We supply zip-line parks, mountain rescue teams and rope-access crews. They need a tandem trolley pulley that carries a person or a load along a fixed rope or steel cable.

1. Volume: 20,000 a year.
2. Line: rope up to 13 mm and steel cable up to 12 mm. To EN 12278, a 14 mm gauge must reach the bottom of the groove.
3. Fitting: it goes on and off anywhere along a rigged line, with no loose parts. It must not be able to leave the line while the user's carabiner is clipped in.
4. Strength: 10 kN working load without lasting damage, and at least 24 kN breaking load, hung from the main attachment.
5. Main attachment: under the line, with room for three carabiners of 12 mm stock at once.
6. Second attachment: for a backup carabiner or hauling tackle. It passes a 12 mm pin and can be used with the line in place.
7. Duty: riders up to 120 kg, runs up to 300 m, speeds up to 14 m/s. Users clip in with oval or D-shaped locking carabiners.
8. Environment: outdoors all year, in rain and grit, with no greasing by the user.
9. Security: nothing that a user can loosen or take apart with hand tools.
10. Size: at most 120 mm along the line, 90 mm high and 42 mm wide over everything that sticks out.
11. Mass: at most 320 g, since rescuers carry several.

# The design

**What the load and the speed ask**

With the load hung midway between two sheaves, each axle carries half: 5 kN working and 12 kN at the breaking load. On an oval carabiner each side of the body also carries half; a D-shaped one loads one side more.

The 120 kg rider weighs 1,180 N, or 590 N a sheave. Here speed matters more than load. On a 25.5 mm tread, 14 m/s is 14,000 / (π × 25.5) = 175 rev/s, or 10,500 rpm.

A D-shaped carabiner hangs off centre. I estimate that it cants the trolley by 6 to 11°, which puts 590 × sin 6° to sin 11° = 60 to 110 N of side thrust on each sheave for the whole ride.

The same cant loads one cheek more. The eye's lower edge is 26.1 mm below the middle of a 13 mm rope, so the load's line passes it 2.7 to 5.1 mm off centre. The tips' middles are 18 mm apart, and the nearer one carries 50% plus 2.7 / 18 to 5.1 / 18, or 65 to 78%.

**Choosing the layout and the bearing**

| Choice | Option | At the brief's limits | Result |
|---|---|---|---|
| Body | Two cheeks that swing open on an axle | The joint must turn, so the axle can't clamp the bearing's inner ring | Loses |
| | One plate folded to an upturned U | No moving part; the carabiner closes the open edge | Chosen |
| Bearing | Two small ball bearings a sheave | Under 6 kN static for all four, against 10 kN | Loses |
| | Plain bush on 14 mm, 13 mm wide | 3.2 MPa at 7.7 m/s, far too hot | Loses |
| | Sealed needle bearing 14 x 22 x 13 | 6.9 / 5 = 1.4 static safety | Chosen |

**Stacking the height round the rope**

The slot between the tips is 14 mm, so 13 mm rope enters from below and rises into the grooves. A carabiner through both tips then shuts the way out.

Below the axles come, in order:
- the tread, at 12.75 mm;
- the underside of a 13 mm rope, at 25.75 mm;
- the top of the carabiner eye, at 26.4 mm;
- the eye, a rounded triangle 40 x 19 mm, which takes three 12 mm pins with the middle one lower;
- 8 mm of plate under it.

The bridges' tops stand 24.5 mm above the axles, which makes 77.9 mm in all.

The axles are 63 mm apart. That leaves 28 mm between the sheaves for the second attachment, a slot 17.5 x 25 mm. Its lower end is 1.75 mm above the rope.

**A folded body with narrow tips**

The cheeks stand 20 mm apart at the sheaves. Below them each steps in by 3 mm, so a carabiner goes round 22 mm of body and not 28. The price is bending: 5,000 N × 3 mm = 15 N·m in each cheek at the working load, and up to 23 N·m in one cheek on a D-shaped carabiner.

The plate is 4 mm 7075-T6. At 24 kN the eye's lower edge sees 12,000 / (2 × 8 × 4) = 188 MPa in shear, and up to 18,700 / 64 = 292 MPa on a D-shaped carabiner, against about 330 MPa.

The inside bend radius is 6.5 mm, or 1.6 thicknesses, and the plate is folded soft. One bridge crosses over each sheave, and the upper edge is cut away between them. Four windows round each axle save weight and let out water and grit.

**Needles take no thrust**

The needle bearing leaves the sheave free to slide sideways. A flanged spacer on each side therefore guides the outer ring, with 20 − 13 − 2 × 3.3 = 0.4 mm of play in all. The sheave stays at least 1.8 mm off the cheeks and 0.9 mm off the bridge's corners.

The spacer's rim slides at high speed. On a long ride with a D-shaped carabiner I estimate 165 °C at 10 m/s and up to 230 °C at 16 m/s. Acetal melts at 165 °C and PPS at 280 °C, so the spacers are PPS.

**An axle that nobody can undo**

A bolt and nut could be loosened, so the axle is a rivet. Its tail is formed over a washer and draws both cheeks tight on the 20 mm inner ring. That fixes the cheeks' distance and stops the ring from turning.

At 24 kN the 9.98 mm shank sees 6,000 / 78.2 = 77 MPa in shear, and up to 9,360 / 78.2 = 120 MPa on a D-shaped carabiner. The lead-in cone leaves 2.5 mm of full shank in the front cheek: 6,000 / (10 × 2.5) = 240 MPa of bearing pressure, and up to 9,360 / 25 = 374 MPa on a D-shaped carabiner, which 7075-T6 bears.

**Pieces and how they are made**

| Piece | A year | Material | Process | What it asks of the shape |
|---|---|---|---|---|
| Body | 20,000 | Aluminium 7075-T6, anodised | Strip joggled and folded soft, heat-treated, then milled, drilled, tumbled, anodised | One thickness, generous bends, inside corners larger than the cutter |
| Sheave | 40,000 | Stainless 303 | Turned from bar, groove and seat in one chucking | One straight bore, a chamfer where the bearing enters |
| Spacer | 80,000 | PPS-GF40 | Injection moulded | Even 1.6 mm walls |
| Axle | 40,000 | Stainless 304 | Cold headed, tail turned, shank ground, riveted at assembly | Radius under the flange, no undercut |
| Washer | 40,000 | Stainless 304 | Bought, ISO 7089 M8 | 8 mm tail |
| Bearing | 40,000 | 100Cr6 | Bought, RNA4900-2RS with inner ring IR 10x14x20 | Both rings located |

Blanking the body flat and folding it afterwards would let the fold and the quench pull the axle holes out of line. I cut everything after heat treatment. Aluminium sheaves would save about 50 g, but steel cable would wear them.

**Assembly from the ends**

1. Press the bearing into the sheave from its chamfered side, until it sits 1.5 mm below both faces.
2. Grease the spacers and put one on each end of the inner ring.
3. Slide the stack between the cheeks from the open end.
4. Push the axle through from behind and put on the washer.
5. Support the rear head and rivet the tail orbitally. Repeat for the second sheave.

The riveting takes an estimated 19 kN, or 19,000 / 78.2 = 243 MPa in the shank. Annealed 304 yields at about 210 MPa, so the axles need harder drawn wire, its temper still to be settled. A plain press needs several times that force and must not be used.

**Check against the brief**

| Need | Verdict |
|---|---|
| 1 Volume | Processes suit 20,000 a year; not costed |
| 2 Line | Met: groove radius 7.2 mm, slot 14 mm |
| 3 Fitting | Met: open below, closed by the carabiner |
| 4 Working load | Missed on a D-shaped carabiner, to be tested on an oval one. Bearings 1.4 static safety; I estimate 480 to 500 MPa at the eye's corners, just under the 503 MPa yield, on an oval carabiner. A D-shaped one puts 30 to 56% more on one cheek, and 5% more is past yield |
| 4 Breaking load | Missed on a D-shaped carabiner, to be tested on an oval one. I estimate that the body yields right through at 27 kN on an oval carabiner, but at 27 × 50 / 78 = 17.3 to 27 × 50 / 65 = 20.8 kN on a D-shaped one. 7075-T6 breaks at about 1.14 times its yield, so at 19.7 to 23.7 kN |
| 5 Main attachment | Met: three 12 mm pins |
| 6 Second attachment | Met: 17.5 x 25 mm, above the rope |
| 7 Duty | Speed met on the bearing's catalogue limit: 12,000 rpm is 16 m/s. Not met on a D-shaped carabiner, which takes the seals to their limit. Heat over 300 m to be tested |
| 8 Environment | To be tested: the bearing steel isn't stainless and relies on seals, spacers and grease |
| 9 Security | Met: riveted |
| 10 Size | Met: 107 x 77.9 x 37.2 mm over the rivet heads |
| 11 Mass | Met: 284 g |

The weak spots I accept:
- The tips spring out by an estimated 1.5 mm each at 10 kN on an oval carabiner if nothing holds them, and one of them by 2 mm or more on a D-shaped one.
- Pulled upward, the second attachment yields right through at an estimated 22 kN, below the main one on an oval carabiner.
- Above 13.8 kN the bearings are past their static rating, so a trolley that has seen such a load is scrap.

One hazard stays open: a 13 mm rope runs only 0.65 mm above the eye, so a carabiner that swings far forward can brush it. The eye must sit lower. The height has 90 − 77.9 = 12.1 mm in hand, but how much of it the eye needs, and at what mass, isn't worked out.

Two things I don't accept, since the brief allows D-shaped carabiners:
- The plate must be thicker than 4 mm, sized for the share that a D-shaped carabiner puts on one cheek at 10 and 24 kN. That costs width and mass, with 36 g in hand. To keep the stress of an oval carabiner at 65 to 78% on one cheek, the whole plate would be 4 × 65 / 50 = 5.2 to 4 × 78 / 50 = 6.2 mm. Each millimetre adds 27 g with the longer axles, so 32 to 59 g, which leaves 4 g at best for the ball bearings and the lower eye. Still to be worked out is where the body can stay thin, or what else can lose weight.
- With a D-shaped carabiner, a fast 300 m ride takes the seals to their limit even when greased. A sealed ball bearing beside the needles must take each sheave's thrust, and only that, in place of the spacers' sliding rims. The needles leave 20 − 13 = 7 mm between the cheeks for it, the covers over the seals and the play. Its fit there and beside the thicker plate, within 42 mm and 320 g, is still to be worked out. The instructions ask for retiring any trolley whose sheaves drag.

The model that follows doesn't have the thicker plate, the ball bearings or the lower eye yet. It can't be released until all three are in.

design.py (build123d, millimetres) builds the pieces and their assembly, and ends with product, the parts list, where each made piece names the folder of its shop programs.

FILE: design.py
"""Tandem trolley pulley: two sheaves on needle bearings and riveted axles in a folded, heart-shaped body."""
from math import acos, atan2, cos, degrees, radians, sin

from build123d import *


# Body in its working position: x along the line, y across it, z = 0 at the axles
PLATE = 4
WIDTH = 28
TIP_GAP = 14  # passes 13 mm rope with 1 mm for the fold's scatter
BEND_R = 6.5
CROWN_Z = 24.5
STEP_TOP_Z, STEP_BOTTOM_Z = -20, -34.5
AXLE_X = 31.5
AXLES = [(-AXLE_X, 0), (AXLE_X, 0)]
LOBE_R, FLANK_R, TIP_R, TIP_Z = 22, 110, 18, -53.4
TIP_STOCK = 1.5  # the folded strip is so much longer, until the outline is cut
SHOULDER_ANGLE = 46
BRIDGE_W, BRIDGE_HOLE_D = 17, 4.5
NOTCH_X, NOTCH_Z, NOTCH_R, NOTCH_SIDE_R = 15.5, 15.5, 3.5, 14
HUMP_Z, HUMP_R = 20.5, 22
DENT_DEPTH, DENT_RAMP, DENT_ANGLE = 0.7, 9, 22  # the hump leans in with the fold, and its dent is cut shallow, not pressed
BACKUP_W, BACKUP_L, BACKUP_Z = 17.5, 25, 1.5  # passes the 12 mm pin of EN 12278
EYE_TOP_Z, EYE_BOTTOM_Z, EYE_CORNER_X, EYE_CORNER_Z = -26.4, -46.8, 25, -29.5  # takes three 12 mm carabiners
EYE_SIDE_R, EYE_CORNER_R, EYE_BOTTOM_R, EYE_CHAMFER = 120, 4, 10, 0.5
WINDOW_INNER, WINDOW_OUTER, WINDOW_SPREAD = 9.3, 17.5, 14.5
WINDOW_R, WINDOW_SIDE_R = 2.8, 12

# Sealed needle bearing RNA4900-2RS, static rating 6.9 kN. Its inner ring IR 10x14x20 is the strut between the cheeks
BEARING_BORE, BEARING_D, BEARING_W = 10, 22, 13
RACE_D, RACE_PLAY, RING_CHAMFER = 14, 0.04, 0.3
RACE_L = WIDTH - 2 * PLATE

# Sheave
SHEAVE_D = 35
SHEAVE_W, EDGE = 16, 0.4
GROOVE_R, RIM_R = 7.2, 0.8  # takes the 14 mm gauge of EN 12278 for 13 mm rope
TREAD_D = 25.5  # keeps 13 mm rope above the eye
SEAT_D = BEARING_D - 0.025  # P7 seat of the RNA4900 bearing

# Spacer: it rides on the inner ring and covers the seal, and its rim guides the outer ring sideways
SPACER_D = 24
SPACER_BORE, SPACER_WALL, SPIGOT_D, SIDE_PLAY = 14.2, 1.6, 21.6, 0.4
SPACER_L = (RACE_L - BEARING_W - SIDE_PLAY) / 2

# Washer ISO 7089 M8
WASHER_D, WASHER_BORE, WASHER_T, WASHER_ROLL = 16, 8.4, 1.6, 0.6

# Axle: an orbital rivet. Its lead-in cone ends short of the washer, so the head draws both cheeks tight on the inner ring
SHANK_D = BEARING_BORE - 0.02  # slides in the inner ring IR 10x14x20
TAIL_D, CONE_L, DRAW = 8, 1, 0.5
SHANK_L = WIDTH - DRAW - CONE_L
FLANGE_D, FLANGE_T, FLANGE_R = 17, 1.6, 0.4
HEAD_D, HEAD_TOP_D, HEAD_H, HEAD_CHAMFER = 11.7, 7.4, 3, 1.6

LEAN = 41
WORKING_LOAD = 10000


def polar(radius, angle):
    return Vector(radius * cos(radians(angle)), radius * sin(radians(angle)))


def heart():
    """The outline of a cheek: tip, flank and lobe are tangent arcs, and a bridge stands over each axle."""
    tip, axle = Vector(0, TIP_Z + TIP_R), Vector(AXLE_X, 0)
    span, to_tip, to_axle = (axle - tip).length, FLANK_R - TIP_R, FLANK_R - LOBE_R
    swing = degrees(acos((span**2 + to_tip**2 - to_axle**2) / (2 * span * to_tip)))
    flank = tip + (axle - tip).rotate(Axis.Z, swing) * (to_tip / span)
    flank_start, flank_end = (flank + (centre - flank).normalized() * FLANK_R for centre in (tip, axle))
    outer, inner = ((AXLE_X + side * BRIDGE_W / 2, CROWN_Z) for side in (1, -1))
    with BuildSketch() as sketch:
        with BuildLine():
            RadiusArc((0, TIP_Z), flank_start, -TIP_R)
            RadiusArc(flank_start, flank_end, -FLANK_R)
            lobe = RadiusArc(flank_end, axle + polar(LOBE_R, SHOULDER_ANGLE), -LOBE_R)
            TangentArc(lobe @ 1, outer, tangent=lobe % 1)
            Polyline(outer, (AXLE_X, CROWN_Z + PLATE), inner)
            RadiusArc(inner, (NOTCH_X, NOTCH_Z), NOTCH_SIDE_R)
            Line((NOTCH_X, NOTCH_Z), (0, HUMP_Z))
            mirror(about=Plane.YZ)
        make_face()
        fillet([sketch.vertices().sort_by_distance((x, NOTCH_Z))[0] for x in (-NOTCH_X, NOTCH_X)], NOTCH_R)
        fillet(sketch.vertices().sort_by_distance((0, HUMP_Z))[0], HUMP_R)
    return sketch.face()


def eye():
    """The carabiner hole: a rounded triangle."""
    left, right, bottom = (-EYE_CORNER_X, EYE_CORNER_Z), (EYE_CORNER_X, EYE_CORNER_Z), (0, EYE_BOTTOM_Z)
    with BuildSketch() as sketch:
        with BuildLine():
            ThreePointArc(left, (0, EYE_TOP_Z), right)
            RadiusArc(right, bottom, EYE_SIDE_R)
            RadiusArc(bottom, left, EYE_SIDE_R)
        make_face()
        fillet(sketch.vertices().group_by(Axis.Y)[-1], EYE_CORNER_R)
        fillet(sketch.vertices().sort_by(Axis.Y)[0], EYE_BOTTOM_R)
    return sketch.face()


def window():
    """One window, along +x from its axle."""
    base = WINDOW_INNER + WINDOW_R
    left, right, point = polar(base, WINDOW_SPREAD), polar(base, -WINDOW_SPREAD), (WINDOW_OUTER - WINDOW_R, 0)
    with BuildSketch() as sketch:
        with BuildLine():
            RadiusArc(left, right, base)
            RadiusArc(right, point, -WINDOW_SIDE_R)
            RadiusArc(point, left, -WINDOW_SIDE_R)
        make_face()
        offset(amount=WINDOW_R)
    return sketch.face()


def cheek():
    """A cheek with its openings, seen from the front."""
    with BuildSketch() as sketch:
        add(heart())
        add(eye(), mode=Mode.SUBTRACT)
        with Locations((0, BACKUP_Z)):
            SlotOverall(BACKUP_L, BACKUP_W, rotation=90, mode=Mode.SUBTRACT)
        with Locations(*AXLES), PolarLocations(0, 4, start_angle=45):
            add(window(), mode=Mode.SUBTRACT)
    return sketch.face()


def section():
    """The middle of the plate seen along the line: tip, joggle, cheek and fold, then down the other side."""
    side, tip = (WIDTH - PLATE) / 2, (TIP_GAP + PLATE) / 2
    leg = [(tip, TIP_Z - TIP_STOCK), (tip, STEP_BOTTOM_Z), (side, STEP_TOP_Z), (side, CROWN_Z - PLATE / 2)]
    with BuildLine() as line:
        FilletPolyline(*leg, *[(-y, z) for y, z in reversed(leg)], radius=BEND_R + PLATE / 2)
    return line.wire()


def dent():
    """The dent's outline: its creases run from the sides of the backup hole through the notches."""
    crease = polar(1, 90 - DENT_ANGLE)
    foot = Vector(NOTCH_X, NOTCH_Z) - crease * ((NOTCH_X - BACKUP_W / 2) / crease.X)
    with BuildSketch() as sketch:
        with BuildLine():
            Polyline((0, foot.Y), foot, end := foot + crease * 2 * CROWN_Z, (0, end.Y))
            mirror(about=Plane.YZ)
        make_face()
    return sketch.face()


def make_body():
    with BuildPart() as body:
        with BuildSketch(Plane.YZ):
            trace(section(), PLATE)
        extrude(amount=2 * AXLE_X, both=True)
        extrude(Plane.XZ * cheek(), WIDTH, both=True, mode=Mode.INTERSECT)
        passage = extrude(Plane.XZ * eye(), WIDTH, both=True, mode=Mode.PRIVATE)
        outside = body.edges().filter_by(lambda edge: abs(edge.center().Y) > TIP_GAP / 2 + PLATE - 0.1)
        chamfer(outside.filter_by(lambda edge: passage.is_inside(edge @ 0.5, 0.01)), EYE_CHAMFER)
        for side in (Plane.XZ, Plane.XZ.rotated((0, 0, 180))):
            extrude(side.offset(WIDTH / 2) * dent(), -DENT_DEPTH, taper=degrees(atan2(DENT_RAMP, DENT_DEPTH)), mode=Mode.SUBTRACT)
        with Locations(Plane.XY.offset(CROWN_Z)), Locations(*AXLES):
            Hole(BRIDGE_HOLE_D / 2, PLATE)
        with Locations(Plane((0, WIDTH / 2, 0), (1, 0, 0), (0, 1, 0))), Locations(*AXLES):
            CounterSinkHole(BEARING_BORE / 2, BEARING_BORE / 2 + FLANGE_R, counter_sink_angle=90)
    return body.part


def make_sheave():
    with BuildPart() as sheave:
        with BuildSketch(Plane.XZ) as profile:
            with Locations((SEAT_D / 2, 0)):
                Rectangle((SHEAVE_D - SEAT_D) / 2, SHEAVE_W, align=(Align.MIN, Align.CENTER))
            chamfer(profile.vertices().sort_by_distance((0, -SHEAVE_W))[1:], EDGE)  # the rims, and the mouth where the bearing enters
            with Locations((TREAD_D / 2 + GROOVE_R, 0)):
                Circle(GROOVE_R, mode=Mode.SUBTRACT)
            fillet(profile.vertices().group_by(Axis.X)[-1].filter_by_position(Axis.Y, -GROOVE_R, GROOVE_R), RIM_R)
        revolve(axis=Axis.Z)
    return sheave.part


def make_axle():
    """As riveted; z = 0 under the flange of the rear head."""
    rear, seat, top = -FLANGE_T - HEAD_H, WIDTH + WASHER_T, WIDTH + WASHER_T + HEAD_H
    with BuildPart() as axle:
        with BuildSketch(Plane.XZ) as profile:
            Polygon((0, rear), (HEAD_TOP_D / 2, rear), (HEAD_D / 2, -FLANGE_T), (FLANGE_D / 2, -FLANGE_T), (FLANGE_D / 2, 0),
                    (SHANK_D / 2, 0), (SHANK_D / 2, SHANK_L), (TAIL_D / 2, SHANK_L + CONE_L), (TAIL_D / 2, seat),
                    (HEAD_D / 2, seat), (HEAD_D / 2, top - HEAD_CHAMFER), (HEAD_TOP_D / 2, top), (0, top), align=None)
            fillet(profile.vertices().filter_by_position(Axis.Y, -FLANGE_T, 0), FLANGE_R)
        revolve(axis=Axis.Z)
    return axle.part


def ring(outside, bore, length, edge=0):
    with BuildPart() as part:
        Cylinder(outside / 2, length, align=(Align.CENTER, Align.CENTER, Align.MIN))
        if edge:
            chamfer(part.edges().filter_by(GeomType.CIRCLE), edge)
        Hole(bore / 2)
    return part.part


def make_spacer():
    """z = 0 is the face on the cheek."""
    with BuildPart() as spacer:
        add(ring(SPACER_D, SPACER_BORE, SPACER_WALL))
        add(ring(SPIGOT_D, SPIGOT_D - 2 * SPACER_WALL, SPACER_L))
        fillet(spacer.edges().filter_by(GeomType.CIRCLE).group_by(Axis.Z)[1].sort_by(SortBy.RADIUS)[1:3], SPACER_WALL / 4)
    return spacer.part


def make_inner_ring():
    return ring(RACE_D, BEARING_BORE, RACE_L, RING_CHAMFER)


def make_outer_ring():
    """With the needles, their cage and the seals."""
    return ring(BEARING_D, RACE_D + RACE_PLAY, BEARING_W, RING_CHAMFER)


def make_washer():
    with BuildPart() as washer:
        add(ring(WASHER_D, WASHER_BORE, WASHER_T))
        fillet(washer.faces().sort_by(Axis.Z)[-1].outer_wire().edges(), WASHER_ROLL)
    return washer.part


if __name__ == "__main__":
    body, sheave, axle, washer = make_body(), make_sheave(), make_axle(), make_washer()
    spacer, inner_ring, outer_ring = make_spacer(), make_inner_ring(), make_outer_ring()
    lean = Rot(0, LEAN, 0)
    pose = Pos(0, 0, -(lean * body).bounding_box().min.Z) * lean
    hubs = [pose * Pos(x, 0, z) * Rot(90, 0, 0) for x, z in AXLES]
    assembly = Compound(children=[
        pose * body,  # Body-1
        *[hub * sheave for hub in hubs],  # Sheave
        *[hub * Pos(0, 0, -BEARING_W / 2) * outer_ring for hub in hubs],  # Outer ring
        *[hub * Pos(0, 0, -RACE_L / 2) * inner_ring for hub in hubs],  # Inner ring
        *[hub * Rot(flip, 0, 0) * Pos(0, 0, -RACE_L / 2) * spacer for hub in hubs for flip in (0, 180)],  # Spacer
        *[hub * Pos(0, 0, -WIDTH / 2) * axle for hub in hubs],  # Axle
        *[hub * Pos(0, 0, WIDTH / 2) * washer for hub in hubs],  # Washer
    ])

    FRONT, REAR = [0, -1, 0], [0, 1, 0]
    along, up = Plane(pose).x_dir, Plane(pose).z_dir
    eyes = [(pose * Pos(0, side * (TIP_GAP + PLATE) / 2, eye().bounding_box().min.Y)).position for side in (-1, 1)]
    BEARING = "sealed needle roller bearing RNA4900-2RS 14x22x13 with inner ring IR 10x14x20"
    SIDES = [(1, "left sheave", -along), (2, "right sheave", along)]

    def fitting(n, name, end):
        """One sheave gets its bearing and spacers, slides in from its end of the body, and is riveted."""
        return [
            {"group": name, "steps": [
                {"put": [f"Sheave-{n}"]},
                {"put": [f"Outer ring-{n}", f"Inner ring-{n}"], "from": FRONT, "travel": 20},
                {"put": [f"Spacer-{2 * n - 1}"], "from": REAR, "travel": 5},
                {"put": [f"Spacer-{2 * n}"], "from": FRONT, "travel": 5}]},
            {"put": [f"@{name}"], "from": end, "travel": 45},
            {"put": [f"Axle-{n}"], "from": REAR, "travel": 40},
            {"put": [f"Washer-{n}"], "from": FRONT, "travel": 10},
        ]

    product = {
        "name": "Tandem trolley pulley",
        "yearly": 20000,
        "pieces": {
            # Folded annealed and heat-treated to T6. Outline and openings are then milled, not punched
            "Body": {"folder": "body", "material": "aluminium 7075-T6", "finish": "#a01e38 anodised aluminium"},
            "Sheave": {"folder": "sheave", "material": "stainless steel 303", "finish": "stainless steel"},
            "Spacer": {"folder": "spacer", "material": "PPS-GF40", "finish": "black plastic"},
            "Axle": {"folder": "axle", "material": "stainless steel 304", "finish": "stainless steel", "set": True},
            "Washer": {"bought": "ISO7089 M8", "material": "stainless steel 304", "finish": "stainless steel"},
            "Outer ring": {"bought": BEARING, "material": "bearing steel 100Cr6", "finish": "steel", "grams": 16},
            "Inner ring": {"bought": BEARING, "material": "bearing steel 100Cr6", "finish": "steel"},
        },
        "bodies": {"frame": ["Body-1"], **{name: [f"Sheave-{n}", f"Outer ring-{n}"] for n, name, _ in SIDES}},
        "joins": [*[[f"Outer ring-{n}", f"Sheave-{n}", "press"] for n in (1, 2)],
                  *[[f"Axle-{n}", held, "stake"] for n in (1, 2) for held in (f"Washer-{n}", "Body-1")]],
        "joints": [{"name": name, "type": "hinge", "on": "frame", "moves": name, "at": hubs[n - 1].position, "axis": REAR}
                   for n, name, _ in SIDES],
        "order": [{"put": ["Body-1"]}, *[step for side in SIDES for step in fitting(*side)]],
        "show": [{"move": {name: turn for _, name, _ in SIDES}, "seconds": 3} for turn in (1080, 0)],
        "stands": False,
        "mounted": ["Sheave-1", "Sheave-2"],  # they aren't fixed, but roll on the line that carries them
        "carries": [{"on": ["Body-1"], "newtons": WORKING_LOAD, "way": -up}],
        "spec": {"grams": 284,
                 "loads": [{"on": "Body-1", "newtons": WORKING_LOAD / 2, "way": -up, "at": at} for at in eyes]},
    }
